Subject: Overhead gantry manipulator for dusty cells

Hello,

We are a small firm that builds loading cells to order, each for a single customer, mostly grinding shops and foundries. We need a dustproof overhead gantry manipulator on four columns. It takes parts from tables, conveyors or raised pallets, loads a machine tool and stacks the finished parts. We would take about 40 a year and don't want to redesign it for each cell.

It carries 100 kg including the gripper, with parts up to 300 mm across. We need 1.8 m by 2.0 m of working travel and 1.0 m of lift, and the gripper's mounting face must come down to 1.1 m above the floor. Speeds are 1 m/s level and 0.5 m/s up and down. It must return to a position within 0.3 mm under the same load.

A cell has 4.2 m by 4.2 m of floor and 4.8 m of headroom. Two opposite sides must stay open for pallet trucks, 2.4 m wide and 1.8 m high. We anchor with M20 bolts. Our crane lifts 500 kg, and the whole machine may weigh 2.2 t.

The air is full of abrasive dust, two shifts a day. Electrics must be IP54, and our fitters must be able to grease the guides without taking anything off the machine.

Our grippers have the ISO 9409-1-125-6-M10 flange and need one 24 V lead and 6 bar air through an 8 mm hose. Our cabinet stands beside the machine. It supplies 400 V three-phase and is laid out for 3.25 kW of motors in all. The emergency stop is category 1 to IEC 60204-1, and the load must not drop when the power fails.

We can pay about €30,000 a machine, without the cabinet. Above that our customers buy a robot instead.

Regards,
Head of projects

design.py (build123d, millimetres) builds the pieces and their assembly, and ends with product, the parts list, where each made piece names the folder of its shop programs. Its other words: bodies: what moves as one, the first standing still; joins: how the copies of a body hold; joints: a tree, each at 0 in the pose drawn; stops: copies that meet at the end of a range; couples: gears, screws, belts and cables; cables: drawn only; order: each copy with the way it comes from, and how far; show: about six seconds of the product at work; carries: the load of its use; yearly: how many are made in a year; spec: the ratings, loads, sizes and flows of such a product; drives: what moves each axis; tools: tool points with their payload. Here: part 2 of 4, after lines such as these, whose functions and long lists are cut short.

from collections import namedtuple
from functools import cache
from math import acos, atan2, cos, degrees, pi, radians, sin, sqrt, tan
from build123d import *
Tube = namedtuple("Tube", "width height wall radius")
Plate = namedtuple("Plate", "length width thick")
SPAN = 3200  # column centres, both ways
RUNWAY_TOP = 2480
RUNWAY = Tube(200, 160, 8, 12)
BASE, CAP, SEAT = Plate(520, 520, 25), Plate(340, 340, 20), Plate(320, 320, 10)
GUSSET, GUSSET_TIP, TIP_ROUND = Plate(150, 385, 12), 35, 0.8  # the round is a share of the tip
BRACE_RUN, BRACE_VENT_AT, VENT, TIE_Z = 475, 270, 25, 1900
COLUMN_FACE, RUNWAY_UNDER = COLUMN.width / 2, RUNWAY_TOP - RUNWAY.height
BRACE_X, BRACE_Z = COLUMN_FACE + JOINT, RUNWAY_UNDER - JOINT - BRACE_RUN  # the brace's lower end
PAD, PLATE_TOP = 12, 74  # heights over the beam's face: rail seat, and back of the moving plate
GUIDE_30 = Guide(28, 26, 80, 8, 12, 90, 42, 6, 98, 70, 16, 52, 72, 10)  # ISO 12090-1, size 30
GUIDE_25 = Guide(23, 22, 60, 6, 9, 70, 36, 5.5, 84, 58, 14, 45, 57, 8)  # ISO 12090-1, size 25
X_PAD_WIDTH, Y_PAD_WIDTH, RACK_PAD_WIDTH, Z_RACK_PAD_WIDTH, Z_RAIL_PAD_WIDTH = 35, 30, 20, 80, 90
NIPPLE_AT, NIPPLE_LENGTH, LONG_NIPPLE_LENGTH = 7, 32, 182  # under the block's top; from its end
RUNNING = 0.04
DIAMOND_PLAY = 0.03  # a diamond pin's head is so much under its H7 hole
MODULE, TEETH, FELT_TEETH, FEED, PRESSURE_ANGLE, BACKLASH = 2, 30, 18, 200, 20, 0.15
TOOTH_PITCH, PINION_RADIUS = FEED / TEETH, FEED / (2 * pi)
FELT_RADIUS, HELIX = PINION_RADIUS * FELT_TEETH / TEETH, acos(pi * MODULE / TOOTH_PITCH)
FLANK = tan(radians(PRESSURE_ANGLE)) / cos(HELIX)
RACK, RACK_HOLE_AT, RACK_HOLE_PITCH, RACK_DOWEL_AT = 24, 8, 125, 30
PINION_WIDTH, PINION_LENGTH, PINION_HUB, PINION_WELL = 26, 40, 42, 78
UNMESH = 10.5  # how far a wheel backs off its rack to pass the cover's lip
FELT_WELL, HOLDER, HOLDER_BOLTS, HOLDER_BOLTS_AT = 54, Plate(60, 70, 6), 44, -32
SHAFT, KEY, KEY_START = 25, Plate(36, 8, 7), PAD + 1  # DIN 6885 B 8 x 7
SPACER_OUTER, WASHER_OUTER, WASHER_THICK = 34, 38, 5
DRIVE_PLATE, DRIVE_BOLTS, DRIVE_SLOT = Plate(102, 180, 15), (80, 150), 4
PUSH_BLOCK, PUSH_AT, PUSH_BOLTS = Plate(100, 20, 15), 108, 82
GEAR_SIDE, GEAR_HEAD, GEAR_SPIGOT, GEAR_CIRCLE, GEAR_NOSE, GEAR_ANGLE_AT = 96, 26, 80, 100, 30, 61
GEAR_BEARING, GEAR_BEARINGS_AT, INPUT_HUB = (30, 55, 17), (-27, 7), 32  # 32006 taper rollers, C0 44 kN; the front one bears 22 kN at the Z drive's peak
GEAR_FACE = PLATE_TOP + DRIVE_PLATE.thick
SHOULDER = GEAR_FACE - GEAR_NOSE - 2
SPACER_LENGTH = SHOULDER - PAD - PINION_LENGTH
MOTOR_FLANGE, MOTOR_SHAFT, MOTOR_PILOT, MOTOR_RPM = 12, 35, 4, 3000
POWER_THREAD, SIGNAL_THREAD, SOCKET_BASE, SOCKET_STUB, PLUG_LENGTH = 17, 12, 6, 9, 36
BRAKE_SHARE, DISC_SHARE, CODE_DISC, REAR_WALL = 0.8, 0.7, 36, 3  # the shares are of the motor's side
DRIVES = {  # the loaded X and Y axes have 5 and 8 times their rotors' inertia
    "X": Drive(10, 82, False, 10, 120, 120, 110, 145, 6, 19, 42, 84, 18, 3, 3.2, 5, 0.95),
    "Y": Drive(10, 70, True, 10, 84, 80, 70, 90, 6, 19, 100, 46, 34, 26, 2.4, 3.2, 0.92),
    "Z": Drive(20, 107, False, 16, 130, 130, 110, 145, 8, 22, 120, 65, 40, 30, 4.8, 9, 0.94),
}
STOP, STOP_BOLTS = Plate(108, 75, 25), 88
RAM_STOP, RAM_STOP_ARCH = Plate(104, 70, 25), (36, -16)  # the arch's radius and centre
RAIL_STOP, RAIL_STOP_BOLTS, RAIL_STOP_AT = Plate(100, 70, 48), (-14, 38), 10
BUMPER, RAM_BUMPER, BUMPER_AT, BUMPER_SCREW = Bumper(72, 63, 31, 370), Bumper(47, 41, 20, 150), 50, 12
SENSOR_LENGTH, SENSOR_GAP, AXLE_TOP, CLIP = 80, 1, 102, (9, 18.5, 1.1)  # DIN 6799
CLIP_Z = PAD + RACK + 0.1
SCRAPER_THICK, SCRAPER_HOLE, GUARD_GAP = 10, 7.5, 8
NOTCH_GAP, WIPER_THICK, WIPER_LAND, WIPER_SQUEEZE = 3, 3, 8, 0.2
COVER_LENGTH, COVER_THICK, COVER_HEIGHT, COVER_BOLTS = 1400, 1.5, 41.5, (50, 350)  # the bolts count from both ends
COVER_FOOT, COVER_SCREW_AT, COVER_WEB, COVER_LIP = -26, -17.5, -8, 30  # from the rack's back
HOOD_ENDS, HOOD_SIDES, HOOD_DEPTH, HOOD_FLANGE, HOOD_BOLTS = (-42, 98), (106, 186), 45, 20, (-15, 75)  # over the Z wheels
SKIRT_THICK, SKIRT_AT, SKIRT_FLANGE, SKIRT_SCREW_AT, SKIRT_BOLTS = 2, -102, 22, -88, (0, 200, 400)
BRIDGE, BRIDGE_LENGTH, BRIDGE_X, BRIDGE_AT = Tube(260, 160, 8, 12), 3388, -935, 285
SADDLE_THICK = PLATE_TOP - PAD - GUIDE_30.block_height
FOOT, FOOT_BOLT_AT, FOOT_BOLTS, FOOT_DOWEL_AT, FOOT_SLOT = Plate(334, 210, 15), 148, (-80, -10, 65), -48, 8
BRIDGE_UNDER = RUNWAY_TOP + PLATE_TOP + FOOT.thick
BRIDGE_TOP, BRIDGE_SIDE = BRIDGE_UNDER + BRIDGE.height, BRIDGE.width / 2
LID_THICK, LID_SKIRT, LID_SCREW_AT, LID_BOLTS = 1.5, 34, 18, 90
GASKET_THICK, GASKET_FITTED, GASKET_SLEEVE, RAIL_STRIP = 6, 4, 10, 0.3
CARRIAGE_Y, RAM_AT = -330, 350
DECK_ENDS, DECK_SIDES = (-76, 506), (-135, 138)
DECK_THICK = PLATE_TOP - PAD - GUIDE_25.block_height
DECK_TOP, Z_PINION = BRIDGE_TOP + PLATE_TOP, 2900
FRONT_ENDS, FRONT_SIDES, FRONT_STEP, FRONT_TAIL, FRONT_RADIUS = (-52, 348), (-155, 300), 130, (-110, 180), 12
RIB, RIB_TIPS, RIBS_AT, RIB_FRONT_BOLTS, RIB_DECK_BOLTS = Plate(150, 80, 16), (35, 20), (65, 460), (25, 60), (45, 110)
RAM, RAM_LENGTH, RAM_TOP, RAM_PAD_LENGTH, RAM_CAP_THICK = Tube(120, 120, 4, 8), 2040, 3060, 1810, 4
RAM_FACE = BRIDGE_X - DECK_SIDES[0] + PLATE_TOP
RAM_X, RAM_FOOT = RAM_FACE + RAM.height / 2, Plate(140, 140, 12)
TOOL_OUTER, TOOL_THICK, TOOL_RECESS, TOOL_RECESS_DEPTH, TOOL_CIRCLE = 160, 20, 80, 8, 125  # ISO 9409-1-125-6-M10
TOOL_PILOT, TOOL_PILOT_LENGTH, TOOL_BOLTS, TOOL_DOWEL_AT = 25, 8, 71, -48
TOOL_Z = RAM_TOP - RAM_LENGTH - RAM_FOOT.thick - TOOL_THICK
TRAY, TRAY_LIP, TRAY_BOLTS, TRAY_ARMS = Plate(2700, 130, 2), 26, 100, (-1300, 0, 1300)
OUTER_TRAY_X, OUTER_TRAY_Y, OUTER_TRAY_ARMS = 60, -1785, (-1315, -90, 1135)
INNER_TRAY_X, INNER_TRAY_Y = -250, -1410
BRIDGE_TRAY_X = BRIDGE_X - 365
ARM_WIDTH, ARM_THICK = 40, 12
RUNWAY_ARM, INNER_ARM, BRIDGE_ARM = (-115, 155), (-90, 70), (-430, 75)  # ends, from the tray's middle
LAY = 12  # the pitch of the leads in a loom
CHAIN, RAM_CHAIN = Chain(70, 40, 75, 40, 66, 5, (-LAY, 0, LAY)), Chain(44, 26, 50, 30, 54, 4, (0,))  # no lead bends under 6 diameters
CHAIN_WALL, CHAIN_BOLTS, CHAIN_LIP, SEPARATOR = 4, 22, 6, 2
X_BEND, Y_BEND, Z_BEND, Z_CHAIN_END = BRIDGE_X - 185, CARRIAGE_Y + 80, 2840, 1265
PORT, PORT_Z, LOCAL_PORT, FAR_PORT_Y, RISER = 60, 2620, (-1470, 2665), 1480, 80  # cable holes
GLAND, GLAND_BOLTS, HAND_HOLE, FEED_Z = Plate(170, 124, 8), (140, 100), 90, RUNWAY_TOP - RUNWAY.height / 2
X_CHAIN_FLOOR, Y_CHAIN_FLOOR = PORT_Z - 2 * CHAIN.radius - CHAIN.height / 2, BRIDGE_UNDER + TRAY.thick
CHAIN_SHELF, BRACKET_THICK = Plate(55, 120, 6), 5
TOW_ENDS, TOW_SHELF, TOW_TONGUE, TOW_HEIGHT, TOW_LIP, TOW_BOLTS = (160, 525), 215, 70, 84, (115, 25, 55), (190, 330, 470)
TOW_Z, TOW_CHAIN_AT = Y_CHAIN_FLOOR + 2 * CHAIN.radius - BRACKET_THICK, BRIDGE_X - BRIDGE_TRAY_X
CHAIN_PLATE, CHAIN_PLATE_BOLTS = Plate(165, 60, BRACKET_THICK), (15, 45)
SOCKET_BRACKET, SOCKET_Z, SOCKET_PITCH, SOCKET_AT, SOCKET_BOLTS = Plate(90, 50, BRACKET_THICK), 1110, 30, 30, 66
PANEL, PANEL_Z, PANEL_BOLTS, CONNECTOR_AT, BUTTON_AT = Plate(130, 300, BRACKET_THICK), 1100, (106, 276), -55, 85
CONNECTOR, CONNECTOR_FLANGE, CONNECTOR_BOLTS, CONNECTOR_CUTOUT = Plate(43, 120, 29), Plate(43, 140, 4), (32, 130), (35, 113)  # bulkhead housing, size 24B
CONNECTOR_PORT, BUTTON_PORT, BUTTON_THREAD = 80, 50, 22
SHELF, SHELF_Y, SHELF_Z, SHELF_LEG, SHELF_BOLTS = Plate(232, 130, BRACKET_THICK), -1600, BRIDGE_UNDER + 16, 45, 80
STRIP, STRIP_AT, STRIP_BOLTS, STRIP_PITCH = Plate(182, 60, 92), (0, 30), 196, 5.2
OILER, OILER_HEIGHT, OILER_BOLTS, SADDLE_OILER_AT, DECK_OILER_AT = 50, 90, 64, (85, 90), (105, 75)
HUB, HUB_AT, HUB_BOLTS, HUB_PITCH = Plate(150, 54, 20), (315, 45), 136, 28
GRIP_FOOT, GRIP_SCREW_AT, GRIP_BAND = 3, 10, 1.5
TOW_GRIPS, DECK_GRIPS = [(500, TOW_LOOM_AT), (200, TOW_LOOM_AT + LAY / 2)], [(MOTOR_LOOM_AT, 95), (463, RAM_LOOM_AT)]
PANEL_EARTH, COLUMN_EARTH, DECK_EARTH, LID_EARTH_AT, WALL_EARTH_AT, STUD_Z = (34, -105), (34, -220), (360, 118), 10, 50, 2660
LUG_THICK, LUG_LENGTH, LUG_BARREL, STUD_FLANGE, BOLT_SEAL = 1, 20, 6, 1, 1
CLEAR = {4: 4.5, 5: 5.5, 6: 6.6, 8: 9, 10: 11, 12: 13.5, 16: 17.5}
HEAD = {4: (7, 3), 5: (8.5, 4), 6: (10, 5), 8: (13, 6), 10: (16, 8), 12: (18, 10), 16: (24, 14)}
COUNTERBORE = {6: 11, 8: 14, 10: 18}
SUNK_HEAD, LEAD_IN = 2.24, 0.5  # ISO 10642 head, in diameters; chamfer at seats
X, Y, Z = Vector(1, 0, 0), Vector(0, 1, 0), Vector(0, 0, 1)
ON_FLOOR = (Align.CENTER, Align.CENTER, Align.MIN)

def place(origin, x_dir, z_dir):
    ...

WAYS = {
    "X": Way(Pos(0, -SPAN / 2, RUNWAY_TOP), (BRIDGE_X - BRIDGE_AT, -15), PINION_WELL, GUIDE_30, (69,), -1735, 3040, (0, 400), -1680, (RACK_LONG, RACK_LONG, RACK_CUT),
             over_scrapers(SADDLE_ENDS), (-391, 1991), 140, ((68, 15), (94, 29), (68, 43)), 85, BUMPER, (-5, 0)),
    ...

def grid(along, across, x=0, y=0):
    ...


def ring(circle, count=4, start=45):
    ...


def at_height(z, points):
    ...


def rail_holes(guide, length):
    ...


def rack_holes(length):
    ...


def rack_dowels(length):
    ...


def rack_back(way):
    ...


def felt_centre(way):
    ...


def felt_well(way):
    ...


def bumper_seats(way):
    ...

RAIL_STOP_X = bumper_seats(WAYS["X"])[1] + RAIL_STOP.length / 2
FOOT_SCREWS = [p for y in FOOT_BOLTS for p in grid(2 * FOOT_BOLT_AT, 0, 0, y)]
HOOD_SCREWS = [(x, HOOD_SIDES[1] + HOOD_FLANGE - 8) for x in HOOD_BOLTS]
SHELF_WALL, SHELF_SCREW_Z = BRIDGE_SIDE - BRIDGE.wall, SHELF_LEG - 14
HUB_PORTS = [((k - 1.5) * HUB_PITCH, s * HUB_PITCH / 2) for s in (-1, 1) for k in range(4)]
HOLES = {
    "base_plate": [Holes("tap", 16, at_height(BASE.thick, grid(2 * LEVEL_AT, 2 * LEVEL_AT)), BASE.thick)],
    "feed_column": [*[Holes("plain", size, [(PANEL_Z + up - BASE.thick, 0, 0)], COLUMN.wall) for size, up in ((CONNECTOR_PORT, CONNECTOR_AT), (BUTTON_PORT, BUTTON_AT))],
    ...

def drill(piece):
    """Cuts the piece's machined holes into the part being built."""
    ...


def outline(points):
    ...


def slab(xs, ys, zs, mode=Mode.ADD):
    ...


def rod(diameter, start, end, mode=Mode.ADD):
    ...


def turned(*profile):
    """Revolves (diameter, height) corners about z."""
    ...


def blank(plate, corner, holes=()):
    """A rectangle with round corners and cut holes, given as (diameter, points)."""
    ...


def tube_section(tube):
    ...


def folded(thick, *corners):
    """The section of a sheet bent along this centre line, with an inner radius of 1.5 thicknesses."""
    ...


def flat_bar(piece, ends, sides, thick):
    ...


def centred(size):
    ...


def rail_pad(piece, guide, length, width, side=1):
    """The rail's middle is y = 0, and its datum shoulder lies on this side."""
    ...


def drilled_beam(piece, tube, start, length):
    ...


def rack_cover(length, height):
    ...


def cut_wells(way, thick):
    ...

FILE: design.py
@cache
def make_bridge_foot():
    with BuildPart() as foot:
        extrude(blank(FOOT, 6), FOOT.thick)
        drill("bridge_foot")
    return foot.part


@cache
def make_idler_foot():
    """Its slots take up 4 mm each way in the gauge of the welded frame. The small holes between them take the mill's clamps."""
    with BuildPart() as foot:
        extrude(blank(FOOT, 6), FOOT.thick)
        with BuildSketch():
            with Locations(*FOOT_SCREWS):
                SlotCenterToCenter(FOOT_SLOT, CLEAR[12], rotation=90)
        extrude(amount=FOOT.thick, mode=Mode.SUBTRACT)
        drill("idler_foot")
    return foot.part


@cache
def make_y_rail_pad():
    return rail_pad("y_rail_pad", GUIDE_25, WAYS["Y"].rail_length / 2, Y_PAD_WIDTH)


@cache
def make_bridge_arm():
    return flat_bar("bridge_arm", BRIDGE_ARM, centred(ARM_WIDTH), ARM_THICK)


@cache
def make_chain_shelf():
    with BuildPart() as shelf:
        slab((0, CHAIN_SHELF.length), centred(CHAIN_SHELF.width), (0, CHAIN_SHELF.thick))
        slab((CHAIN_SHELF.length - 16, CHAIN_SHELF.length), centred(PORT + 20), (0, CHAIN_SHELF.thick), Mode.SUBTRACT)  # room for the grommet
        drill("chain_shelf")
    return shelf.part


@cache
def make_terminal_lid():
    """Closes the terminal box in the bridge's near end, and the hand hole in its far end."""
    half = LID_THICK / 2
    side = BRIDGE_SIDE + half
    with BuildPart() as lid:
        extrude(Plane.YZ * folded(LID_THICK, (-side, LID_SKIRT), (-side, half), (side, half), (side, LID_SKIRT)), BRIDGE.height / 2 - 0.5, both=True)
        with Locations(*[Plane((s * LID_BOLTS / 2, 0, LID_THICK + GASKET_FITTED + LID_SCREW_AT), z_dir=Y) for s in (-1, 1)]):
            Hole(CLEAR[5] / 2, BRIDGE.width)
    return lid.part


@cache
def make_lid_gasket():
    """Extra-soft microcellular urethane, 12 kPa at a third squeezed: 60 N seats the lid on its screw holes."""
    with BuildPart() as gasket:
        extrude(tube_section(Tube(BRIDGE.width - 4, BRIDGE.height - 2, 10, 14)), GASKET_THICK)
    return gasket.part


@cache
def make_terminal_shelf():
    half = SHELF.thick / 2
    with BuildPart() as shelf:
        extrude(Plane.XZ * folded(SHELF.thick, (SHELF_WALL - SHELF.length, half), (SHELF_WALL - half, half), (SHELF_WALL - half, SHELF_LEG)), SHELF.width / 2, both=True)
        drill("terminal_shelf")
    return shelf.part


# ==== Drive mountings, the same on all three axes

@cache
def make_drive_plate():
    with BuildPart() as plate:
        extrude(blank(DRIVE_PLATE, 5), DRIVE_PLATE.thick)
        with BuildSketch():
            with Locations(*grid(*DRIVE_BOLTS)):
                SlotCenterToCenter(DRIVE_SLOT, CLEAR[8], rotation=90)
        extrude(amount=DRIVE_PLATE.thick, mode=Mode.SUBTRACT)
        with Locations((0, 0, DRIVE_PLATE.thick)):
            CounterSinkHole(GEAR_SPIGOT / 2, GEAR_SPIGOT / 2 + LEAD_IN, DRIVE_PLATE.thick, 90)  # H7, for the gearbox's spigot
        drill("drive_plate")
    return plate.part


@cache
def make_push_block():
    return flat_bar("push_block", centred(PUSH_BLOCK.length), centred(PUSH_BLOCK.width), PUSH_BLOCK.thick)


@cache
def make_felt_holder():
    """Covers the felt wheel's well, whose middle is the origin, and carries the wheel's axle"""
    half = HOLDER.length / 2
    with BuildPart() as holder:
        slab((-half, half), (half - HOLDER.width, 0), (0, HOLDER.thick))
        fillet(holder.edges().filter_by(Axis.Z).group_by(Axis.Y)[0], 6)
        rod(HOLDER.length, 0, HOLDER.thick)
        with Locations((0, -UNMESH / 2)):
            Hole((SIGNAL_THREAD + 0.5) / 2, HOLDER.thick)
        with Locations(*grid(HOLDER_BOLTS, 0, 0, HOLDER_BOLTS_AT)):
            Hole(CLEAR[5] / 2, HOLDER.thick)
    return holder.part


@cache
def make_pinion_spacer():
    with BuildPart() as spacer:
        rod(SPACER_OUTER, 0, SPACER_LENGTH)
        rod(SHAFT + 0.1, 0, SPACER_LENGTH, Mode.SUBTRACT)
        chamfer(spacer.edges().filter_by(GeomType.CIRCLE), LEAD_IN)
    return spacer.part


@cache
def make_pinion_washer():
    with BuildPart() as washer:
        rod(WASHER_OUTER, 0, WASHER_THICK)
        chamfer(washer.edges().filter_by(GeomType.CIRCLE), LEAD_IN)
        with Locations((0, 0, WASHER_THICK)):
            CounterSinkHole(CLEAR[8] / 2, SUNK_HEAD * 8 / 2, WASHER_THICK, 90)
    return washer.part


# ==== Carriage and ram

@cache
def make_deck():
    with BuildPart() as deck:
        slab(DECK_ENDS, DECK_SIDES, (0, DECK_THICK))
        cut_wells(WAYS["Y"], DECK_THICK)
        drill("deck")
    return deck.part


@cache
def make_front_plate():
    """Steel, for its tail holds the lower Z blocks against the moment of the lowered ram."""
    with BuildPart() as plate:
        slab((FRONT_ENDS[0], FRONT_STEP), FRONT_SIDES, (0, DECK_THICK))
        slab((FRONT_STEP, FRONT_ENDS[1]), FRONT_TAIL, (0, DECK_THICK))
        fillet(plate.edges().filter_by(Axis.Z), FRONT_RADIUS)
        cut_wells(WAYS["Z"], DECK_THICK)
        drill("front_plate")
    return plate.part


@cache
def make_carriage_rib():
    with BuildPart() as rib:
        extrude(outline([(0, 0), (RIB.length, 0), (RIB.length, RIB_TIPS[1]), (RIB_TIPS[0], RIB.width), (0, RIB.width)]), RIB.thick, Z)
        drill("carriage_rib")
    return rib.part


@cache
def make_tow_arm():
    """A cable shelf on the deck's edge, with a tongue that tows the chain and a lip that stiffens the tongue."""
    half, tip, edge = BRACKET_THICK / 2, TOW_CHAIN_AT + 42, TOW_ENDS[1] - TOW_TONGUE
    lip_length, lip_flat, lip_depth = TOW_LIP
    lip = edge - 3 * BRACKET_THICK
    with BuildPart() as arm:
        section = folded(BRACKET_THICK, (TOW_SHELF, half), (DECK_SIDES[1] + half, half), (DECK_SIDES[1] + half, TOW_HEIGHT))
        extrude(Plane.YZ.offset(TOW_ENDS[0]) * section, TOW_ENDS[1] - TOW_ENDS[0], X)
        slab((edge, TOW_ENDS[1]), (TOW_SHELF, tip), (0, BRACKET_THICK))
        extrude(Plane.XZ.offset(-tip) * folded(BRACKET_THICK, (edge, half), (lip, half), (lip, -lip_depth)), lip_length, -Y)
        taper = outline([(tip - lip_length, -18), (tip - lip_length, -lip_depth), (tip - lip_flat, -lip_depth)])
        extrude(Plane.YZ.offset(lip) * taper, BRACKET_THICK, both=True, mode=Mode.SUBTRACT)
        with Locations(*[Plane((x, DECK_SIDES[1], DECK_TOP - DECK_THICK / 2 - TOW_Z), z_dir=Y) for x in TOW_BOLTS]):
            Hole(CLEAR[6] / 2, BRACKET_THICK)
        drill("tow_arm")
    return arm.part


@cache
def make_chain_plate():
    with BuildPart() as plate:
        slab((0, CHAIN_PLATE.length), (0, CHAIN_PLATE.width), (0, CHAIN_PLATE.thick))
        fillet(plate.edges().filter_by(Axis.Z), 4)
        with Locations(*[(DECK_THICK / 2, y) for y in CHAIN_PLATE_BOLTS]):
            Hole(CLEAR[6] / 2, CHAIN_PLATE.thick)
        drill("chain_plate")
    return plate.part


@cache
def make_ram():
    return drilled_beam("ram", RAM, 0, RAM_LENGTH)


@cache
def make_z_rail_pad():
    """For work on the Z drive, the ram lock screw is run through one of the row of holes."""
    return rail_pad("z_rail_pad", GUIDE_25, RAM_PAD_LENGTH, Z_RAIL_PAD_WIDTH)


@cache
def make_z_rack_pad():
    return rail_pad("z_rack_pad", GUIDE_25, RAM_PAD_LENGTH, Z_RACK_PAD_WIDTH, -1)


@cache
def make_ram_rack_cover():
    return rack_cover(sum(WAYS["Z"].racks), COVER_HEIGHT - PAD)


@cache
def make_pinion_hood():
    """Closes round the Z pinion and felt wheel, up to the rack cover's lip. Its outer face is z = 0, and its flange lies on the front plate."""
    half, (inner, outer), bend = COVER_THICK / 2, HOOD_SIDES, 2.5 * COVER_THICK
    start = rack_back(WAYS["Z"]) + COVER_LIP + NOTCH_GAP
    with BuildPart() as hood:
        section = folded(COVER_THICK, (inner, half), (outer, half), (outer, HOOD_DEPTH - half), (outer + HOOD_FLANGE, HOOD_DEPTH - half))
        extrude(Plane.YZ.offset(HOOD_ENDS[0]) * section, HOOD_ENDS[1] - HOOD_ENDS[0], X)
        for end, wall in zip(HOOD_ENDS, (HOOD_ENDS[0] - bend, HOOD_ENDS[1] + bend)):
            extrude(Plane.XZ.offset(-start) * folded(COVER_THICK, (end, half), (wall, half), (wall, HOOD_DEPTH - 0.5)), outer - bend - start, Y)
        with Locations(*at_height(HOOD_DEPTH, HOOD_SCREWS)):
            Hole(CLEAR[5] / 2, COVER_THICK)
    return hood.part


@cache
def make_ram_cap():
    with BuildPart() as cap:
        extrude(blank(Plate(RAM.width - RAM.wall, RAM.height - RAM.wall, RAM_CAP_THICK), RAM.radius - RAM.wall / 2), RAM_CAP_THICK)
    return cap.part


@cache
def make_ram_foot():
    with BuildPart() as foot:
        extrude(blank(RAM_FOOT, 18), RAM_FOOT.thick)
        drill("ram_foot")
    return foot.part


@cache
def make_tool_plate():
    """The tool's face is z = 0."""
    pilot, top, edge = TOOL_PILOT - RUNNING, TOOL_THICK + TOOL_PILOT_LENGTH, 2 * LEAD_IN
    with BuildPart() as plate:
        turned((0, TOOL_RECESS_DEPTH), (TOOL_RECESS, TOOL_RECESS_DEPTH), (TOOL_RECESS, LEAD_IN), (TOOL_RECESS + edge, 0), (TOOL_OUTER - 2 * edge, 0), (TOOL_OUTER, edge),
               (TOOL_OUTER, TOOL_THICK - edge), (TOOL_OUTER - 2 * edge, TOOL_THICK), (pilot, TOOL_THICK), (pilot, top - edge), (pilot - 2 * edge, top), (0, top))
        drill("tool_plate")
    return plate.part


@cache
def make_socket_bracket():
    half, leg = SOCKET_BRACKET.thick / 2, SOCKET_BRACKET.width
    with BuildPart() as bracket:
        extrude(Plane.YZ * folded(SOCKET_BRACKET.thick, (leg, half), (half, half), (half, leg)), SOCKET_BRACKET.length / 2, both=True)
        with Locations(*[Plane((x, 0, SOCKET_AT), z_dir=Y) for x, _ in grid(SOCKET_BOLTS, 0)]):
            Hole(CLEAR[4] / 2, SOCKET_BRACKET.thick)
        drill("socket_bracket")
    return bracket.part


# ==== Bought guides and gearing

def rail_profile(guide, play=0):
    side, top = guide.width / 2 + play, guide.height + play
    right = [(side, -play), (side, 5), (side - 3, 8), (side - 3, top - 10 - 2 * play), (side, top - 7 - 2 * play), (side, top - 2), (side - 2, top)]
    return outline(right + [(-y, z) for y, z in reversed(right)])


@cache
def make_rail(axis):
    way = WAYS[axis]
    guide = way.guide
    with BuildPart() as rail:
        extrude(Plane.YZ * rail_profile(guide), way.rail_length, X)
        with Locations(*[(x, 0, guide.height) for x in rail_holes(guide, way.rail_length)]):
            CounterBoreHole((guide.screw + 1) / 2, COUNTERBORE[guide.screw] / 2, guide.bore_depth, guide.height)
        rail_groove(way, Mode.SUBTRACT)
    return rail.part


def rail_groove(way, mode):
    slab((0, way.rail_length), centred(COUNTERBORE[way.guide.screw] + 3), (way.guide.height - RAIL_STRIP, way.guide.height), mode)


@cache
def make_rail_strip(axis):
    """Covers the screw holes, which would carry dust under the wipers."""
    with BuildPart() as strip:
        rail_groove(WAYS[axis], Mode.ADD)
    return strip.part


@cache
def make_block(guide):
    """A flanged guide block with its end caps, wipers and grease port; z = 0 is the rail's seat."""
    top, waist = guide.block_height, guide.across - guide.block_screw - 2
    with BuildPart() as block:
        slab(centred(guide.length), centred(waist - 1), (guide.gap, top - 1))
        slab(centred(guide.body), centred(waist), (guide.gap, top))
        slab(centred(guide.body), centred(guide.block_width), (top - guide.flange, top))
        extrude(Plane.YZ * rail_profile(guide, RUNNING / 2), guide.length, both=True, mode=Mode.SUBTRACT)
        with Locations(*at_height(top, grid(guide.along, guide.across))):
            Hole(guide.block_screw / 2, guide.flange)
        with Locations(Plane(grease_port(guide), z_dir=-X)):
            Hole(3, 8)
    return block.part


def grease_port(guide):
    return -guide.length / 2, 0, guide.block_height - NIPPLE_AT


@cache
def make_nipple(length):
    """A DIN 71412 head on an M6 stem that reaches out through wiper and scraper."""
    with BuildPart() as nipple:
        turned((2, -5), (6, -5), (6, length - 6), (4.5, length - 6), (4.5, length - 4), (6.5, length - 2.5), (4, length), (2, length))
        with BuildSketch(Plane.XY.offset(length - 10)):
            RegularPolygon(3.5, 6, major_radius=False)
            Circle(1, mode=Mode.SUBTRACT)
        extrude(amount=4)
    return nipple.part


@cache
def make_rack(length):
    """Helical, with its back on y = 0; on z = 0 a tooth gap lies at each whole pitch."""
    root, line = RACK - 2.25 * MODULE, RACK - MODULE
    narrow, wide = (TOOTH_PITCH / 4 + (y - line) * FLANK for y in (root, RACK))
    teeth = [(k * TOOTH_PITCH + x, y) for k in range(-2, round(length / TOOTH_PITCH) + 1) for x, y in ((-wide, RACK), (-narrow, root), (narrow, root), (wide, RACK))]
    with BuildPart() as rack:
        extrude(outline([*teeth, (teeth[-1][0], 0), (teeth[0][0], 0)]), RACK / cos(HELIX), (sin(HELIX), 0, cos(HELIX)))
        slab((0, length), (-1, RACK + 1), (-1, RACK + 1), Mode.INTERSECT)
        with Locations(*[(x, RACK_HOLE_AT, RACK) for x in rack_holes(length)]):
            CounterBoreHole(3.5, COUNTERBORE[6] / 2, 7, RACK)
        with Locations(*[(x, RACK_HOLE_AT, RACK) for x in rack_dowels(length)]):
            Hole(3, RACK)
    return rack.part


def helical_wheel(teeth, width):
    """Involute teeth; on z = 0 one of them points to -y."""
    radius = teeth * TOOTH_PITCH / (2 * pi)
    base, root, tip = radius / sqrt(1 + FLANK ** 2), radius - 1.25 * MODULE, radius + MODULE

    def roll(r):
        angle = acos(min(base / r, 1))
        return tan(angle) - angle

    def flank(tooth, side, r):
        angle = 2 * pi * tooth / teeth - pi / 2 + side * ((TOOTH_PITCH / 2 - BACKLASH) / (2 * radius) + roll(radius) - roll(r))
        return r * cos(angle), r * sin(angle)

    with BuildSketch() as section:
        with BuildLine():
            for k in range(teeth):
                ThreePointArc(*[flank(k, -1, r) for r in (root, radius, tip)])
                Line(flank(k, -1, tip), flank(k, 1, tip))
                ThreePointArc(*[flank(k, 1, r) for r in (tip, radius, root)])
                Line(flank(k, 1, root), flank(k + 1, -1, root))
        make_face()
    return Solid.extrude_linear_with_rotation(section.face(), (0, 0, 0), (0, 0, width), degrees(width * tan(HELIX) / radius))


@cache
def make_pinion():
    with BuildPart() as pinion:
        add(helical_wheel(TEETH, PINION_WIDTH))
        rod(PINION_HUB, PINION_WIDTH, PINION_LENGTH)
        with Locations((0, 0, PINION_LENGTH)):
            CounterSinkHole(SHAFT / 2, SHAFT / 2 + LEAD_IN, PINION_LENGTH, 90)
        slab((0, SHAFT / 2 + 3.3), centred(KEY.width), (0, PINION_LENGTH), Mode.SUBTRACT)
    return pinion.part


def keyway_outline():
    """Open at the shaft's end."""
    with BuildSketch(Plane((SHAFT / 2 - 4, 0, KEY_START + KEY.length / 2 - GEAR_FACE), Z, X)) as sketch:
        SlotCenterToCenter(KEY.length, KEY.width)
    return sketch.sketch


@cache
def make_key():
    start = KEY_START - GEAR_FACE
    with BuildPart() as key:
        slab((SHAFT / 2 - 4, SHAFT / 2 - 4 + KEY.thick), centred(KEY.width), (start, start + KEY.length))
    return key.part


@cache
def make_felt_pinion():
    with BuildPart() as pinion:
        add(helical_wheel(FELT_TEETH, RACK))
        rod(SIGNAL_THREAD + 0.1, 0, RACK, Mode.SUBTRACT)
    return pinion.part


@cache
def make_felt_axle():
    """Hollow, with the grease hose's nipple on top. The wheel slides on from there, and an E-clip keeps it."""
    groove, _, thick = CLIP
    with BuildPart() as axle:
        rod(SIGNAL_THREAD, PAD - 3, AXLE_TOP - 12)
        rod(18, PAD - 3, PAD - 0.1)
        rod(SIGNAL_THREAD, CLIP_Z, CLIP_Z + thick + 0.05, Mode.SUBTRACT)
        rod(groove, CLIP_Z, CLIP_Z + thick + 0.05)
        rod(8, AXLE_TOP - 12, AXLE_TOP)
        rod(2.5, PAD + RACK / 2, AXLE_TOP, Mode.SUBTRACT)
        with Locations(Plane((0, 0, PAD + RACK / 2), z_dir=X)):
            Hole(1.5, SIGNAL_THREAD)
    return axle.part


# ==== Bought gearboxes and motors; z = 0 is the mounting face, and the shaft points down. Teeth, rollers, windings and seals aren't drawn

def motor_seat(drive):
    """The motor's mounting face on its gearbox."""
    if drive.angled:
        return place((0, -GEAR_SIDE / 2 - drive.adapter, GEAR_ANGLE_AT), Z, -Y)
    return Pos(0, 0, GEAR_HEAD + drive.case + drive.adapter)


@cache
def make_gearbox_head():
    bore, outer, width = GEAR_BEARING
    with BuildPart() as head:
        extrude(blank(Plate(GEAR_SIDE, GEAR_SIDE, GEAR_HEAD), 14), GEAR_HEAD)
        turned((0, 0), (GEAR_SPIGOT - RUNNING, 0), (GEAR_SPIGOT - RUNNING, -11), (GEAR_SPIGOT - 2, -12), (66, -12), (66, -GEAR_NOSE), (0, -GEAR_NOSE))
        rod(bore + 0.4, -GEAR_NOSE, GEAR_HEAD, Mode.SUBTRACT)
        rod(outer - 8, GEAR_BEARINGS_AT[0] - 1, GEAR_HEAD, Mode.SUBTRACT)
        for z in GEAR_BEARINGS_AT:
            rod(outer, z, z + width, Mode.SUBTRACT)
        with Locations(*ring(GEAR_CIRCLE)):
            rod(6, 0, 15, Mode.SUBTRACT)
    return head.part


@cache
def make_output_bearing():
    bore, outer, width = GEAR_BEARING
    with BuildPart() as bearing:
        rod(outer, 0, width)
        rod(bore, 0, width, Mode.SUBTRACT)
        chamfer(bearing.edges().filter_by(GeomType.CIRCLE), LEAD_IN)
    return bearing.part


@cache
def make_gearbox_case(drive):
    top = GEAR_HEAD + drive.case
    with BuildPart() as case:
        if drive.angled:
            extrude(Plane.XY.offset(GEAR_HEAD) * blank(Plate(GEAR_SIDE, GEAR_SIDE, drive.case), 8), drive.case)
            rod(72, GEAR_HEAD, GEAR_ANGLE_AT - INPUT_HUB / 2 + 2, Mode.SUBTRACT)
        else:
            turned((0, GEAR_HEAD), (GEAR_SIDE - 1, GEAR_HEAD), (GEAR_SIDE - 1, top - 16), (GEAR_SIDE - 14, top - 10), (GEAR_SIDE - 14, top), (0, top))
            rod(72, GEAR_HEAD, top - 38, Mode.SUBTRACT)  # the ring gear's pitch circle
        with Locations(motor_seat(drive)):
            rod(INPUT_HUB, -MOTOR_SHAFT - 6.1, 0, Mode.SUBTRACT)
            rod(12, -MOTOR_SHAFT - 25, 0, Mode.SUBTRACT)
    return case.part


@cache
def make_motor_adapter(drive):
    with BuildPart() as adapter:
        extrude(blank(Plate(drive.adapter_side, drive.adapter_side, drive.adapter), 8), -drive.adapter)
        rod(drive.spigot, -MOTOR_PILOT - 0.5, 0, Mode.SUBTRACT)
        rod(INPUT_HUB - 2, -drive.adapter, 0, Mode.SUBTRACT)
        with Locations(*ring(drive.circle)):
            Hole(drive.screw / 2, drive.adapter)
    return adapter.part


@cache
def make_output_shaft(drive):
    """With the planet carrier or the hypoid wheel, drawn at their pitch circles."""
    journal, end, shoulder = GEAR_BEARING[0] - RUNNING, PAD + 1 - GEAR_FACE, SHOULDER - GEAR_FACE
    with BuildPart() as shaft:
        turned((0, end), (SHAFT - 2, end), (SHAFT, end + 1), (SHAFT, shoulder), (journal, shoulder), (journal, GEAR_HEAD + 1), (0, GEAR_HEAD + 1))
        rod(36, GEAR_BEARINGS_AT[0] + GEAR_BEARING[2] + RUNNING, GEAR_BEARINGS_AT[1] - RUNNING)
        rod(70, GEAR_HEAD + 1, GEAR_ANGLE_AT - INPUT_HUB / 2 - 0.5 if drive.angled else GEAR_HEAD + 9)
        if not drive.angled:
            with PolarLocations(20, 3):
                rod(12, GEAR_HEAD + 9, GEAR_HEAD + 32)
                rod(31.4, GEAR_HEAD + 10, GEAR_HEAD + 30)
        extrude(keyway_outline(), KEY.thick, mode=Mode.SUBTRACT)
        rod(8, end, end + 19, Mode.SUBTRACT)
    return shaft.part


@cache
def make_input_shaft(drive):
    """The keyed clamping hub for the motor's shaft, with the sun or hypoid pinion."""
    tip = -MOTOR_SHAFT - 18 if drive.angled else 10 - drive.case - drive.adapter
    with BuildPart() as shaft:
        rod(INPUT_HUB - RUNNING, -MOTOR_SHAFT - 6, -drive.adapter - 0.1)
        rod(8, tip, -MOTOR_SHAFT - 6)
        rod(drive.shaft, -MOTOR_SHAFT, 0, Mode.SUBTRACT)
        slab((0, drive.shaft / 2 + 2.8), centred(6), (-MOTOR_SHAFT, 0), Mode.SUBTRACT)
    return shaft.part


def motor_section(drive):
    """The housing behind the flange, relieved for the four screws."""
    with BuildSketch() as sketch:
        RectangleRounded(drive.side, drive.side, 8)
        if drive is DRIVES["X"]:
            with Locations(*ring(drive.circle)):
                Circle(COUNTERBORE[drive.screw] / 2, mode=Mode.SUBTRACT)
        else:
            across = drive.circle - COUNTERBORE[drive.screw] - 2
            Rectangle(across, across, rotation=45, mode=Mode.INTERSECT)
    return sketch.sketch


def motor_ports(drive):
    """Where the power plug and the encoder plug seat."""
    y = drive.side / 2 + SOCKET_BASE
    shift = 14 if drive is DRIVES["X"] else 0
    return place((shift, y, drive.stator - 14), X, Y), place((-shift, y, drive.stator + drive.brake + drive.encoder - 11), X, Y)


def socket(port, thread):
    """A keyed socket with a threaded collar."""
    with Locations(port):
        rod(thread + 6, -SOCKET_BASE - 1, 0)
        rod(thread, 0, SOCKET_STUB)
        rod(thread - 4, 2, SOCKET_STUB, Mode.SUBTRACT)
        with Locations((thread / 2 - 2.2, 0, 2)):
            Box(1.6, 1.2, SOCKET_STUB - 3, align=ON_FLOOR)


@cache
def make_stator(drive):
    with BuildPart() as stator:
        extrude(blank(Plate(drive.side, drive.side, MOTOR_FLANGE), 8, [(CLEAR[drive.screw], ring(drive.circle))]), MOTOR_FLANGE)
        extrude(Plane.XY.offset(MOTOR_FLANGE) * motor_section(drive), drive.stator - MOTOR_FLANGE)
        turned((0, 0), (drive.spigot - RUNNING, 0), (drive.spigot - RUNNING, 1 - MOTOR_PILOT), (drive.spigot - 2, -MOTOR_PILOT), (0, -MOTOR_PILOT))
        rod(drive.shaft + RUNNING, -MOTOR_PILOT, drive.stator, Mode.SUBTRACT)
        rod(drive.magnets + 1, 6, drive.stator - 6, Mode.SUBTRACT)
        socket(motor_ports(drive)[0], POWER_THREAD)
    return stator.part


@cache
def make_rotor(drive):
    tail = drive.stator + drive.brake + drive.encoder - REAR_WALL - 2
    with BuildPart() as rotor:
        rod(drive.shaft, -MOTOR_SHAFT, tail)
        chamfer(rotor.edges().sort_by(Axis.Z)[0], LEAD_IN)
        slab((0, drive.shaft / 2 + 2.5), centred(6), (2 - MOTOR_SHAFT, -drive.adapter - 1))  # key
        rod(drive.magnets, 6.1, drive.stator - 6.1)
        rod(drive.side * DISC_SHARE, drive.stator + 3, drive.stator + 6)  # brake disc
        rod(CODE_DISC, tail - 2, tail)
    return rotor.part


@cache
def make_brake(drive):
    """A ring inside the rear housing; in the flat X motor the code disc turns in its bore."""
    with BuildPart() as brake:
        rod(drive.side * BRAKE_SHARE, drive.stator, drive.stator + drive.brake)
        rod(CODE_DISC + 4, drive.stator, drive.stator + drive.brake, Mode.SUBTRACT)
        rod(drive.side * DISC_SHARE + 2, drive.stator + 2.8, drive.stator + 6.2, Mode.SUBTRACT)
    return brake.part


@cache
def make_encoder(drive):
    """The rear housing, round brake and code disc."""
    rear = drive.brake + drive.encoder
    with BuildPart() as encoder:
        extrude(Plane.XY.offset(drive.stator) * motor_section(drive), rear)
        rod(drive.side * BRAKE_SHARE, drive.stator, drive.stator + drive.brake, Mode.SUBTRACT)
        rod(CODE_DISC + 4, drive.stator, drive.stator + rear - REAR_WALL, Mode.SUBTRACT)
        socket(motor_ports(drive)[1], SIGNAL_THREAD)
    return encoder.part


# ==== Bought chains and electrics

def chain_cheek(chain, centres):
    """The gaps between links and the pivot eyes, for links placed at these centres."""
    with BuildSketch() as sketch:
        with Locations(*centres):
            Circle(chain.height / 8)
            with Locations((chain.pitch / 2, chain.height / 2)):
                Polygon((0, -chain.height / 3), (3, 1), (-3, 1), align=None)
    return Plane.XZ * sketch.sketch


@cache
def make_chain_run(chain):
    """The links that lie flat, from the fixed end link at the origin; they are drawn over the whole travel, without upper crossbars and shelves"""
    ends, half, centres = (chain.pitch * (0.5 - chain.links), chain.pitch / 2), chain.width / 2, [-k * chain.pitch for k in range(1, chain.links)]
    with BuildPart() as run:
        for s in (-1, 1):
            slab(ends, (s * half, s * (half - CHAIN_WALL)), (0, chain.height))
        extrude(chain_cheek(chain, [(x, chain.height / 2) for x in centres]), chain.width, both=True, mode=Mode.SUBTRACT)
        with Locations(*[(x, 0) for x in centres]):
            Box(chain.pitch / 2, chain.width, CHAIN_WALL, align=ON_FLOOR)
            with Locations(*at_height(chain.height - CHAIN_WALL, grid(0, chain.width - CHAIN_WALL - CHAIN_LIP))):
                Box(chain.pitch / 2, CHAIN_WALL + CHAIN_LIP, CHAIN_WALL, align=ON_FLOOR)
        with Locations(*[(x, y) for x in centres for y in chain.separators]):
            Box(chain.pitch / 4, SEPARATOR, chain.height - CHAIN_WALL, align=ON_FLOOR)
        Box(chain.pitch, chain.width, CHAIN_WALL, align=ON_FLOOR)
        with Locations(*grid(0, CHAIN_BOLTS)):
            Hole(CLEAR[chain.screw] / 2, CHAIN_WALL)
    return run.part


@cache
def make_chain_bend(chain, links):
    """The bend and the towed links."""
    inner, outer = chain.radius - chain.height / 2, chain.radius + chain.height / 2
    fork, under, length = chain.width / 2 + 0.5, 2 * chain.radius, links * chain.pitch
    turns = [Pos(0, outer) * Rot(0, 0, -a) * Pos(0, -chain.radius) for a in range(18, 180, 36)]
    with BuildPart() as bend:
        with BuildSketch(Plane.XZ):
            with Locations((0, outer)):
                Circle(outer - 1)
                Circle(inner, mode=Mode.SUBTRACT)
                Rectangle(outer, 2 * outer, align=(Align.MIN, Align.CENTER), mode=Mode.SUBTRACT)
            with Locations((0, under)):
                Rectangle(length, chain.height - 1, align=(Align.MIN, Align.MIN))
        extrude(amount=fork + CHAIN_WALL, both=True)
        slab((-outer, length), (-fork, fork), (0, 2 * outer), Mode.SUBTRACT)
        straight = [Pos((k + 0.5) * chain.pitch, under + chain.height / 2) * Rot(0, 0, 180) for k in range(links)]
        extrude(chain_cheek(chain, turns + straight), chain.width, both=True, mode=Mode.SUBTRACT)
        with BuildSketch(Plane.XZ):  # crossbars
            with Locations(*turns[2:], *straight[:-1]):
                with Locations((0, CHAIN_WALL - chain.height / 2), (0, chain.height / 2 - CHAIN_WALL)):
                    Rectangle(chain.pitch / 2, CHAIN_WALL - 1)
            if chain is CHAIN:  # a shelf between the two layers of leads
                with Locations(*turns[2:], *straight[:-1]):
                    Rectangle(chain.pitch / 4, SEPARATOR)
        extrude(amount=fork, both=True)
        with BuildSketch(*[Plane.XZ.offset(y) for y in chain.separators]):
            with Locations(*turns[2:], *straight[:-1]):
                Rectangle(chain.pitch / 4, chain.height - 2 * CHAIN_WALL)
        extrude(amount=SEPARATOR / 2, both=True)
        slab((length - chain.pitch, length), (-fork, fork), (under, under + CHAIN_WALL))
        with Locations(*at_height(under, grid(0, CHAIN_BOLTS, length - chain.pitch / 2))):
            Hole(CLEAR[chain.screw] / 2, CHAIN_WALL)
    return bend.part


@cache
def make_sensor():
    with BuildPart() as sensor:
        turned((0, 0), (10.5, 0), (SIGNAL_THREAD, 1), (SIGNAL_THREAD, SENSOR_LENGTH - 4), (7, SENSOR_LENGTH), (0, SENSOR_LENGTH))
    return sensor.part


@cache
def make_plug(thread):
    with BuildPart() as plug:
        turned((thread, 0), (thread + 4, 0), (thread + 4, 13), (thread + 2, 14), (thread + 2, PLUG_LENGTH - 8), (thread - 3, PLUG_LENGTH), (0, PLUG_LENGTH),
               (0, 3), (thread - 7, 3), (thread - 7, SOCKET_STUB + 2), (thread, SOCKET_STUB + 2))
    return plug.part


@cache
def make_bulkhead(bore):
    """A panel socket or air coupling that screws in from below."""
    with BuildPart() as fitting:
        with BuildSketch():
            RegularPolygon(8.5, 6, major_radius=False)
        extrude(amount=-6)
        rod(14, -18, -6)
        rod(SIGNAL_THREAD, 0, 14)
        rod(bore, -18, -4, Mode.SUBTRACT)
    return fitting.part


def mounting_foot(pitch, width):
    extrude(blank(Plate(pitch + 14, width, 6), 5, [(CLEAR[5], grid(pitch, 0))]), 6)


@cache
def make_terminal_strip():
    """35 double-deck terminals give 70 ways: 18 for motors and brakes, 24 for encoders, 16 for signals, 10 for shields and earths and 2 spare."""
    with BuildPart() as strip:
        mounting_foot(STRIP_BOLTS, 35)  # EN 60715 rail
        slab(centred(STRIP.length), centred(STRIP.width), (6, STRIP.thick - 10))
        with Locations((0, 0, STRIP.thick - 10)):
            with GridLocations(STRIP_PITCH, 0, round(STRIP.length / STRIP_PITCH), 1):
                Box(STRIP_PITCH - 0.6, STRIP.width - 24, 10, align=ON_FLOOR)
    return strip.part


@cache
def make_lubricator():
    with BuildPart() as oiler:
        rod(OILER, 0, OILER_HEIGHT)
        fillet(oiler.edges().sort_by(Axis.Z)[-1], 8)
        mounting_foot(OILER_BOLTS, 16)
    return oiler.part


@cache
def make_sensor_hub():
    with BuildPart() as hub:
        mounting_foot(HUB_BOLTS, HUB.width)
        extrude(blank(HUB._replace(length=HUB_BOLTS - 14), 5), HUB.thick - SOCKET_BASE)
        for x, y in HUB_PORTS:
            socket(Pos(x, y, HUB.thick), SIGNAL_THREAD)
    return hub.part

@cache
def make_connector():
    """A bulkhead housing with power, signal and air modules, and the pins for the hood's levers."""
    with BuildPart() as housing:
        extrude(blank(CONNECTOR_FLANGE, 4, [(CLEAR[4], grid(*CONNECTOR_BOLTS))]), CONNECTOR_FLANGE.thick)
        extrude(blank(CONNECTOR, 6), CONNECTOR.thick)
        slab(*map(centred, CONNECTOR_CUTOUT), (CONNECTOR.thick - 16, CONNECTOR.thick), Mode.SUBTRACT)
        with Locations((0, 0, CONNECTOR.thick - 16)):
            with GridLocations(0, 14.6, 1, 6):
                Box(34, 14, 30, align=ON_FLOOR)
        with Locations(*[Plane((x, y, CONNECTOR.thick / 2), z_dir=(x, 0, 0)) for x, y in grid(CONNECTOR.length, 70)]):
            rod(7, 0, 6)
    return housing.part


@cache
def make_stop_button():
    with BuildPart() as button:
        turned((0, -40), (20, -40), (20, -14), (BUTTON_THREAD, -14), (BUTTON_THREAD, 0), (30, 0), (30, 10), (24, 12), (24, 20), (40, 22), (40, 30), (30, 34), (0, 35))
    return button.part


@cache
def make_grommet(lay):
    """Its membrane has a hole of each lead's own size, to seal and grip it. The slits through which the leads are laid in aren't drawn"""
    wall = RUNWAY.wall
    with BuildPart() as grommet:
        turned((0, 2), (PORT + 7, 2), (PORT + 7, 0), (PORT, 0), (PORT, -wall), (PORT + 2, -wall), (PORT - 1, -wall - 3), (PORT - 4, -wall - 3), (PORT - 4, -2), (0, -2))
        for lead, u, v in lay:
            with Locations((u * LAY, v * LAY, 2)):
                Hole(lead.d / 2, wall)
    return grommet.part


@cache
def make_vent_plug(hole, wall, head, height):
    with BuildPart() as plug:
        turned((0, height), (head - 6, height), (head, height / 2), (head, 0), (hole, 0), (hole, -wall), (hole + 1, -wall), (hole - 1, -wall - 5), (hole - 5, -wall - 5), (hole - 5, 0), (0, 0))
    return plug.part


@cache
def make_cable_grip(width, height, rise):
    """The screw is at the origin, and the loom runs along x."""
    band = (-GRIP_SCREW_AT - 4, 1 - GRIP_SCREW_AT)
    with BuildPart() as grip:
        slab((band[0], 8), centred(16), (0, GRIP_FOOT))
        slab(band, centred(width + 2 * GRIP_BAND), (0, rise + height / 2 + GRIP_BAND))
        slab(band, centred(width), (rise - height / 2, rise + height / 2), Mode.SUBTRACT)
        Hole(CLEAR[5] / 2, GRIP_FOOT)
    return grip.part


@cache
def make_earth_lug():
    with BuildPart() as lug:
        rod(10, 0, LUG_THICK)
        slab((0, LUG_LENGTH), centred(LUG_BARREL - 1), (0, LUG_THICK))
        with Locations(Plane((LUG_LENGTH, 0, LUG_BARREL / 2), z_dir=X)):
            rod(LUG_BARREL - 0.4, -10, 0)
        Hole(5.3 / 2, LUG_THICK)
    return lug.part


@cache
def make_earth_stud():
    with BuildPart() as stud:
        turned((0, 0), (6.5, 0), (6.5, STUD_FLANGE), (5, STUD_FLANGE), (5, STUD_FLANGE + 9.5), (4, STUD_FLANGE + 10), (0, STUD_FLANGE + 10))
    return stud.part


@cache
def make_bumper(size):
    """A hollow barrel that buckles outward, with the screw in its floor."""
    face, bore = size.outer / 3, size.outer / 5
    with BuildPart() as bumper:
        with BuildSketch(Plane.XZ):
            with BuildLine():
                ThreePointArc((face, 0), (size.outer / 2, size.length / 2), (face, size.length))
                Polyline((face, size.length), (bore, size.length), (bore, size.length / 4), (0, size.length / 4), (0, 0), (face, 0))
            make_face()
        revolve(axis=Axis.Z)
        rod(BUMPER_SCREW, -11, 0)
    return bumper.part


# ==== Standard fasteners

def hex_socket(key, top, depth):
    with BuildSketch(Plane.XY.offset(top)) as sketch:
        RegularPolygon(key / 2, 6, major_radius=False)
    extrude(sketch.sketch, -depth, mode=Mode.SUBTRACT)


@cache
def make_cap_screw(size, length):
    head, key = HEAD[size]
    with BuildPart() as screw:
        turned((0, -length), (size - 1.2, -length), (size, 0.6 - length), (size, 0), (head, 0), (head, size), (0, size))
        hex_socket(key, size, 0.55 * size)
    return screw.part


@cache
def make_button_screw(size, length):
    head, key = {4: (7.6, 2.5), 5: (9.5, 3), 6: (10.5, 4)}[size]
    with BuildPart() as screw:
        turned((0, -length), (size - 1.2, -length), (size, 0.6 - length), (size, 0), (head, 0), (0.9 * head, 0.22 * size), (0.45 * head, 0.55 * size), (0, 0.55 * size))
        hex_socket(key, 0.55 * size, 0.35 * size)
    return screw.part


@cache
def make_sunk_screw(size, length):
    with BuildPart() as screw:
        turned((0, -length), (0.8 * size, -length), (size, 0.1 * size - length), (size, size * (1 - SUNK_HEAD) / 2), (SUNK_HEAD * size, 0), (0, 0))
        hex_socket(0.625 * size, 0, 0.44 * size)
    return screw.part


@cache
def make_hexagon_screw(size, length, key, height):
    with BuildPart() as screw:
        with BuildSketch():
            RegularPolygon(key / 2, 6, major_radius=False)
        extrude(amount=height)
        turned((0, -length), (size - 1.2, -length), (size, 0.6 - length), (size, 0), (0, 0))
    return screw.part


@cache
def make_nut(size, key, height):
    with BuildPart() as nut:
        with BuildSketch():
            RegularPolygon(key / 2, 6, major_radius=False)
            Circle(size / 2, mode=Mode.SUBTRACT)
        extrude(amount=height)
    return nut.part


@cache
def make_washer(bore, outer, thick):
    with BuildPart() as washer:
        rod(outer, 0, thick)
        rod(bore, 0, thick, Mode.SUBTRACT)
    return washer.part


@cache
def make_dowel(size, length):
    with BuildPart() as dowel:
        rod(size, 0, length)
        chamfer(dowel.edges().filter_by(GeomType.CIRCLE), size / 10)
    return dowel.part


@cache
def make_diamond_pin(size, length, relieved):
    """The second pin of a pair. Its upper end bears only across the line between the two, which is x."""
    with BuildPart() as pin:
        add(make_dowel(size, length))
        with BuildSketch(Plane.XY.offset(length)):
            Circle(size)
            with BuildSketch(mode=Mode.SUBTRACT):
                Polygon((0.35 * size, 0), (0, 0.7 * size), (-0.35 * size, 0), (0, -0.7 * size))
                Circle((size - DIAMOND_PLAY) / 2, mode=Mode.INTERSECT)
        extrude(amount=-relieved, mode=Mode.SUBTRACT)
    return pin.part


@cache
def make_clip(groove, outer, thick):
    with BuildPart() as clip:
        rod(outer, 0, thick)
        rod(groove, 0, thick, Mode.SUBTRACT)
        slab(centred(0.85 * groove), (0, outer), (0, thick), Mode.SUBTRACT)
    return clip.part


# ==== Where each copy stands

def on(frames, points, z=0, turn=Rot()):
    """These points of each frame, at height z."""
    return [frame * Pos(x, y, z) * turn for frame in (frames if isinstance(frames, list) else [frames]) for x, y in points]


def facing(frame, points, normal):
    return [frame * Plane(p, z_dir=normal).location for p in points]


def seated(frame, holes):
    return [at * Pos(0, 0, -(holes.size + 1) * (holes.kind == "bored")) for at in facing(frame, holes.points, holes.normal)]


def mesh_turn(way, along, radius, teeth):
    """The turn that sets a wheel's teeth in the rack's gaps."""
    return Rot(0, 0, -degrees((way.pinion[0] + along - way.rack_start) / radius) % (360 / teeth))


FLIP, HALF_TURN, QUARTER_TURN, ORIGIN = Rot(180, 0, 0), Rot(0, 0, 180), Rot(0, 0, 90), [(0, 0)]
CORNERS = [(-1, -1), (1, -1), (-1, 1), (1, 1)]
FEET = [Pos(sx * SPAN / 2, sy * SPAN / 2) for sx, sy in CORNERS]
KNEES = [foot * Rot(0, 0, 90 + 90 * sx) for foot, (sx, _) in zip(FEET, CORNERS)]  # x points along the runway, inward
COLUMN_SIDES = [foot * Rot(0, 0, turn) for foot in FEET for turn in range(0, 360, 90)]
BRACE_SEATS = [knee * seat for knee in KNEES for seat in (place((COLUMN_FACE, 0, BRACE_Z), Z, X), place((BRACE_X + BRACE_RUN, 0, RUNWAY_UNDER), X, -Z))]
BRACES = [knee * Pos(BRACE_X + BRACE_RUN / 2, 0, BRACE_Z + BRACE_RUN / 2) * Rot(0, -45, 0) for knee in KNEES]
TIE_SEATS = [place((sx * SPAN / 2, sy * (SPAN / 2 - COLUMN_FACE), TIE_Z), Z, Y * -sy) for sx, sy in sorted(CORNERS)]
UPRIGHTS = [foot * place((0, COLUMN_FACE, BASE.thick), Z, Y) for foot in FEET]
PANEL_SEAT = FEET[1] * place((0, COLUMN_FACE, PANEL_Z), -X, Y)
PANEL_FACE = PANEL_SEAT * Pos(0, 0, GASKET_FITTED + PANEL.thick)

X_WAY, Y_WAY, Z_WAY = WAYS.values()
FAR_WAY = X_WAY._replace(frame=Pos(0, SPAN / 2, RUNWAY_TOP), rails=(-X_WAY.rails[0],), stop_at=(-X_WAY.stop_at[0], 0))
GUIDED = {"X": [X_WAY, FAR_WAY], "Y": [Y_WAY], "Z": [Z_WAY]}
ALL_WAYS = [way for ways in GUIDED.values() for way in ways]
RUNWAYS = [X_WAY.frame, FAR_WAY.frame]
SLIDES = {axis: way.frame * Pos(way.pinion[0], 0) for axis, way in WAYS.items()}
SADDLES = on(RUNWAYS, [(X_WAY.pinion[0], 0)])
SPINDLES = {axis: way.frame * Pos(*way.pinion) for axis, way in WAYS.items()}
MOUNTS = list(SPINDLES.values())
OUTPUTS = {axis: SPINDLES[axis] * mesh_turn(way, 0, PINION_RADIUS, TEETH) for axis, way in WAYS.items()}
MOTORS = {axis: SPINDLES[axis] * Pos(0, 0, GEAR_FACE) * motor_seat(drive) for axis, drive in DRIVES.items()}
FELTS = {axis: SLIDES[axis] * Pos(*felt_centre(way)) for axis, way in WAYS.items()}
PUSH_FACES = [mount * place((0, PUSH_AT + PUSH_BLOCK.width / 2, PLATE_TOP + PUSH_BLOCK.thick / 2), X, Y) for mount in MOUNTS]


def stop_place(way, end):
    inward, seat = 1 - 2 * end, bumper_seats(way)[end]
    if way.guide is GUIDE_30 and end:
        return "rail_stop", way.frame * place((RAIL_STOP_X, RAIL_STOP_AT * way.rails[0] / X_WAY.rails[0] + RAIL_STOP.thick / 2, 0), X, -Y)
    piece, stop = ("ram_stop", RAM_STOP) if way is Z_WAY else ("end_stop", STOP)
    return piece, way.frame * place((seat - inward * stop.thick, *way.stop_at), Y * inward, X * inward)


def pad_places(way):
    """Two pads under each rail, with their shoulders away from the beam's middle."""
    return [way.frame * Pos(way.rail_start + (k + (y < 0)) * way.rail_length / 2, y) * (HALF_TURN if y < 0 else Rot()) for y in way.rails for k in (0, 1)]


def scraper_screws(way, bolts, thick, side=1):
    return [at for s, x in zip((-1, 1), way.ends) for at in facing(way.frame, [(way.pinion[0] + x, side * y, PLATE_TOP - thick / 2) for y in bolts], X * s)]


STOPS = [stop_place(way, end) for way in ALL_WAYS for end in (0, 1)]
WIPERS = [way.frame * place((way.pinion[0] + x, y, PAD), Y, X)
          for way in ALL_WAYS for x in (way.ends[0] + SCRAPER_THICK, way.ends[1] - SCRAPER_THICK - WIPER_THICK) for y in way.rails]
BLOCKS = {axis: [way.frame * Pos(way.pinion[0] + x, y, PAD) * turn for way in ways for x, turn in zip(way.blocks, (Rot(), HALF_TURN)) for y in way.rails] for axis, ways in GUIDED.items()}
NIPPLES = [block * place(grease_port(way.guide), Y, -X) for axis, way in WAYS.items() for block in BLOCKS[axis]]
HOLDERS = [SLIDES[axis] * Pos(*felt_well(WAYS[axis]), PLATE_TOP) for axis in "XY"]
RACKS = [(axis, length, way.frame * Pos(way.rack_start + sum(way.racks[:k]), rack_back(way), PAD)) for axis, way in WAYS.items() for k, length in enumerate(way.racks)]
BRIDGE_FEET = [saddle * Pos(BRIDGE_AT, 0, PLATE_TOP) * turn for saddle, turn in zip(SADDLES, (Rot(), HALF_TURN))]
SKIRTS = [saddle * Pos(SKIRT_BOLTS[1], 0, PLATE_TOP - SADDLE_THICK) * turn for saddle, turn in zip(SADDLES, (Rot(), HALF_TURN))]
OUTER_TRAY = Pos(OUTER_TRAY_X, OUTER_TRAY_Y, RUNWAY_UNDER)
CHAIN_TRAYS = [Pos(INNER_TRAY_X, INNER_TRAY_Y, X_CHAIN_FLOOR - TRAY.thick), place((BRIDGE_TRAY_X, 0, BRIDGE_UNDER), Y, Z)]
RAM_SIDE = CARRIAGE_Y + RAM.width / 2
CHAIN_ENDS = on(CHAIN_TRAYS, [(TRAY_ARMS[-1], 0)], TRAY.thick) + [place((RAM_X, RAM_SIDE, Z_CHAIN_END), -Z, Y)]
CHAIN_BENDS = [Pos(X_BEND, INNER_TRAY_Y, X_CHAIN_FLOOR), place((BRIDGE_TRAY_X, Y_BEND, Y_CHAIN_FLOOR), Y, Z), place((RAM_X, RAM_SIDE, Z_BEND), -Z, Y)]
CHAINS = {"X": (CHAIN, 1), "Y": (CHAIN, 2), "Z": (RAM_CHAIN, 1)}  # size, and towed links; the Y chain's bend stands above its tray
PORTS = [Y_WAY.frame * place(p, X, Y) for p in HOLES["bridge"][3].points]
GLAND_SEAT = place((SPAN / 2, (RUNWAY.width - SPAN) / 2, FEED_Z), X, Y)
GLAND_FACE = GLAND_SEAT * Pos(0, 0, GASKET_FITTED + GLAND.thick)
LID_SEATS = [Y_WAY.frame * place((end * (BRIDGE_LENGTH / 2 + GASKET_FITTED), 0, -BRIDGE.height / 2), Z, X * -end) for end in (-1, 1)]
SHELF_SEAT = Pos(BRIDGE_X, SHELF_Y, SHELF_Z)
HUB_SEAT = SLIDES["Y"] * Pos(*HUB_AT, PLATE_TOP) * QUARTER_TURN
CHAIN_PLATE_SEAT = place((RAM_FACE - PLATE_TOP, CARRIAGE_Y - FRONT_SIDES[0], Z_BEND), X, Y)
GRIP_SEATS = on(SLIDES["Y"], TOW_GRIPS, TOW_Z + BRACKET_THICK - BRIDGE_TOP) + [SLIDES["Y"] * Pos(*p, PLATE_TOP) * turn for p, turn in zip(DECK_GRIPS, (QUARTER_TURN, HALF_TURN))]
EARTH_SEATS = on(PANEL_SEAT, [COLUMN_EARTH], 0, QUARTER_TURN) + on(PANEL_FACE, [PANEL_EARTH], 0, Rot(0, 0, -90)) + on(SLIDES["Y"], [DECK_EARTH], PLATE_TOP, QUARTER_TURN)
EARTH_STUDS = [place((BRIDGE_X + SHELF_WALL, WALL_EARTH_AT - BRIDGE_LENGTH / 2, STUD_Z), Z, -X),
               place((BRIDGE_X + LID_EARTH_AT, -BRIDGE_LENGTH / 2 - GASKET_FITTED, STUD_Z), Z, Y)]
STUD_LUGS = [EARTH_STUDS[0], EARTH_STUDS[1] * Pos(0, 0, STUD_FLANGE)]
SOCKET_SEAT, TOOL_FACE = Pos(RAM_X, RAM_SIDE, SOCKET_Z), Pos(RAM_X, CARRIAGE_Y, TOOL_Z)

AT = {
    "Base plate": FEET,
    "Feed column": UPRIGHTS[1:2],
    "Column": UPRIGHTS[:1] + UPRIGHTS[2:],
    "Foot gusset": [side * place((COLUMN_FACE, GUSSET.thick / 2, BASE.thick), X, -Y) for side in COLUMN_SIDES],
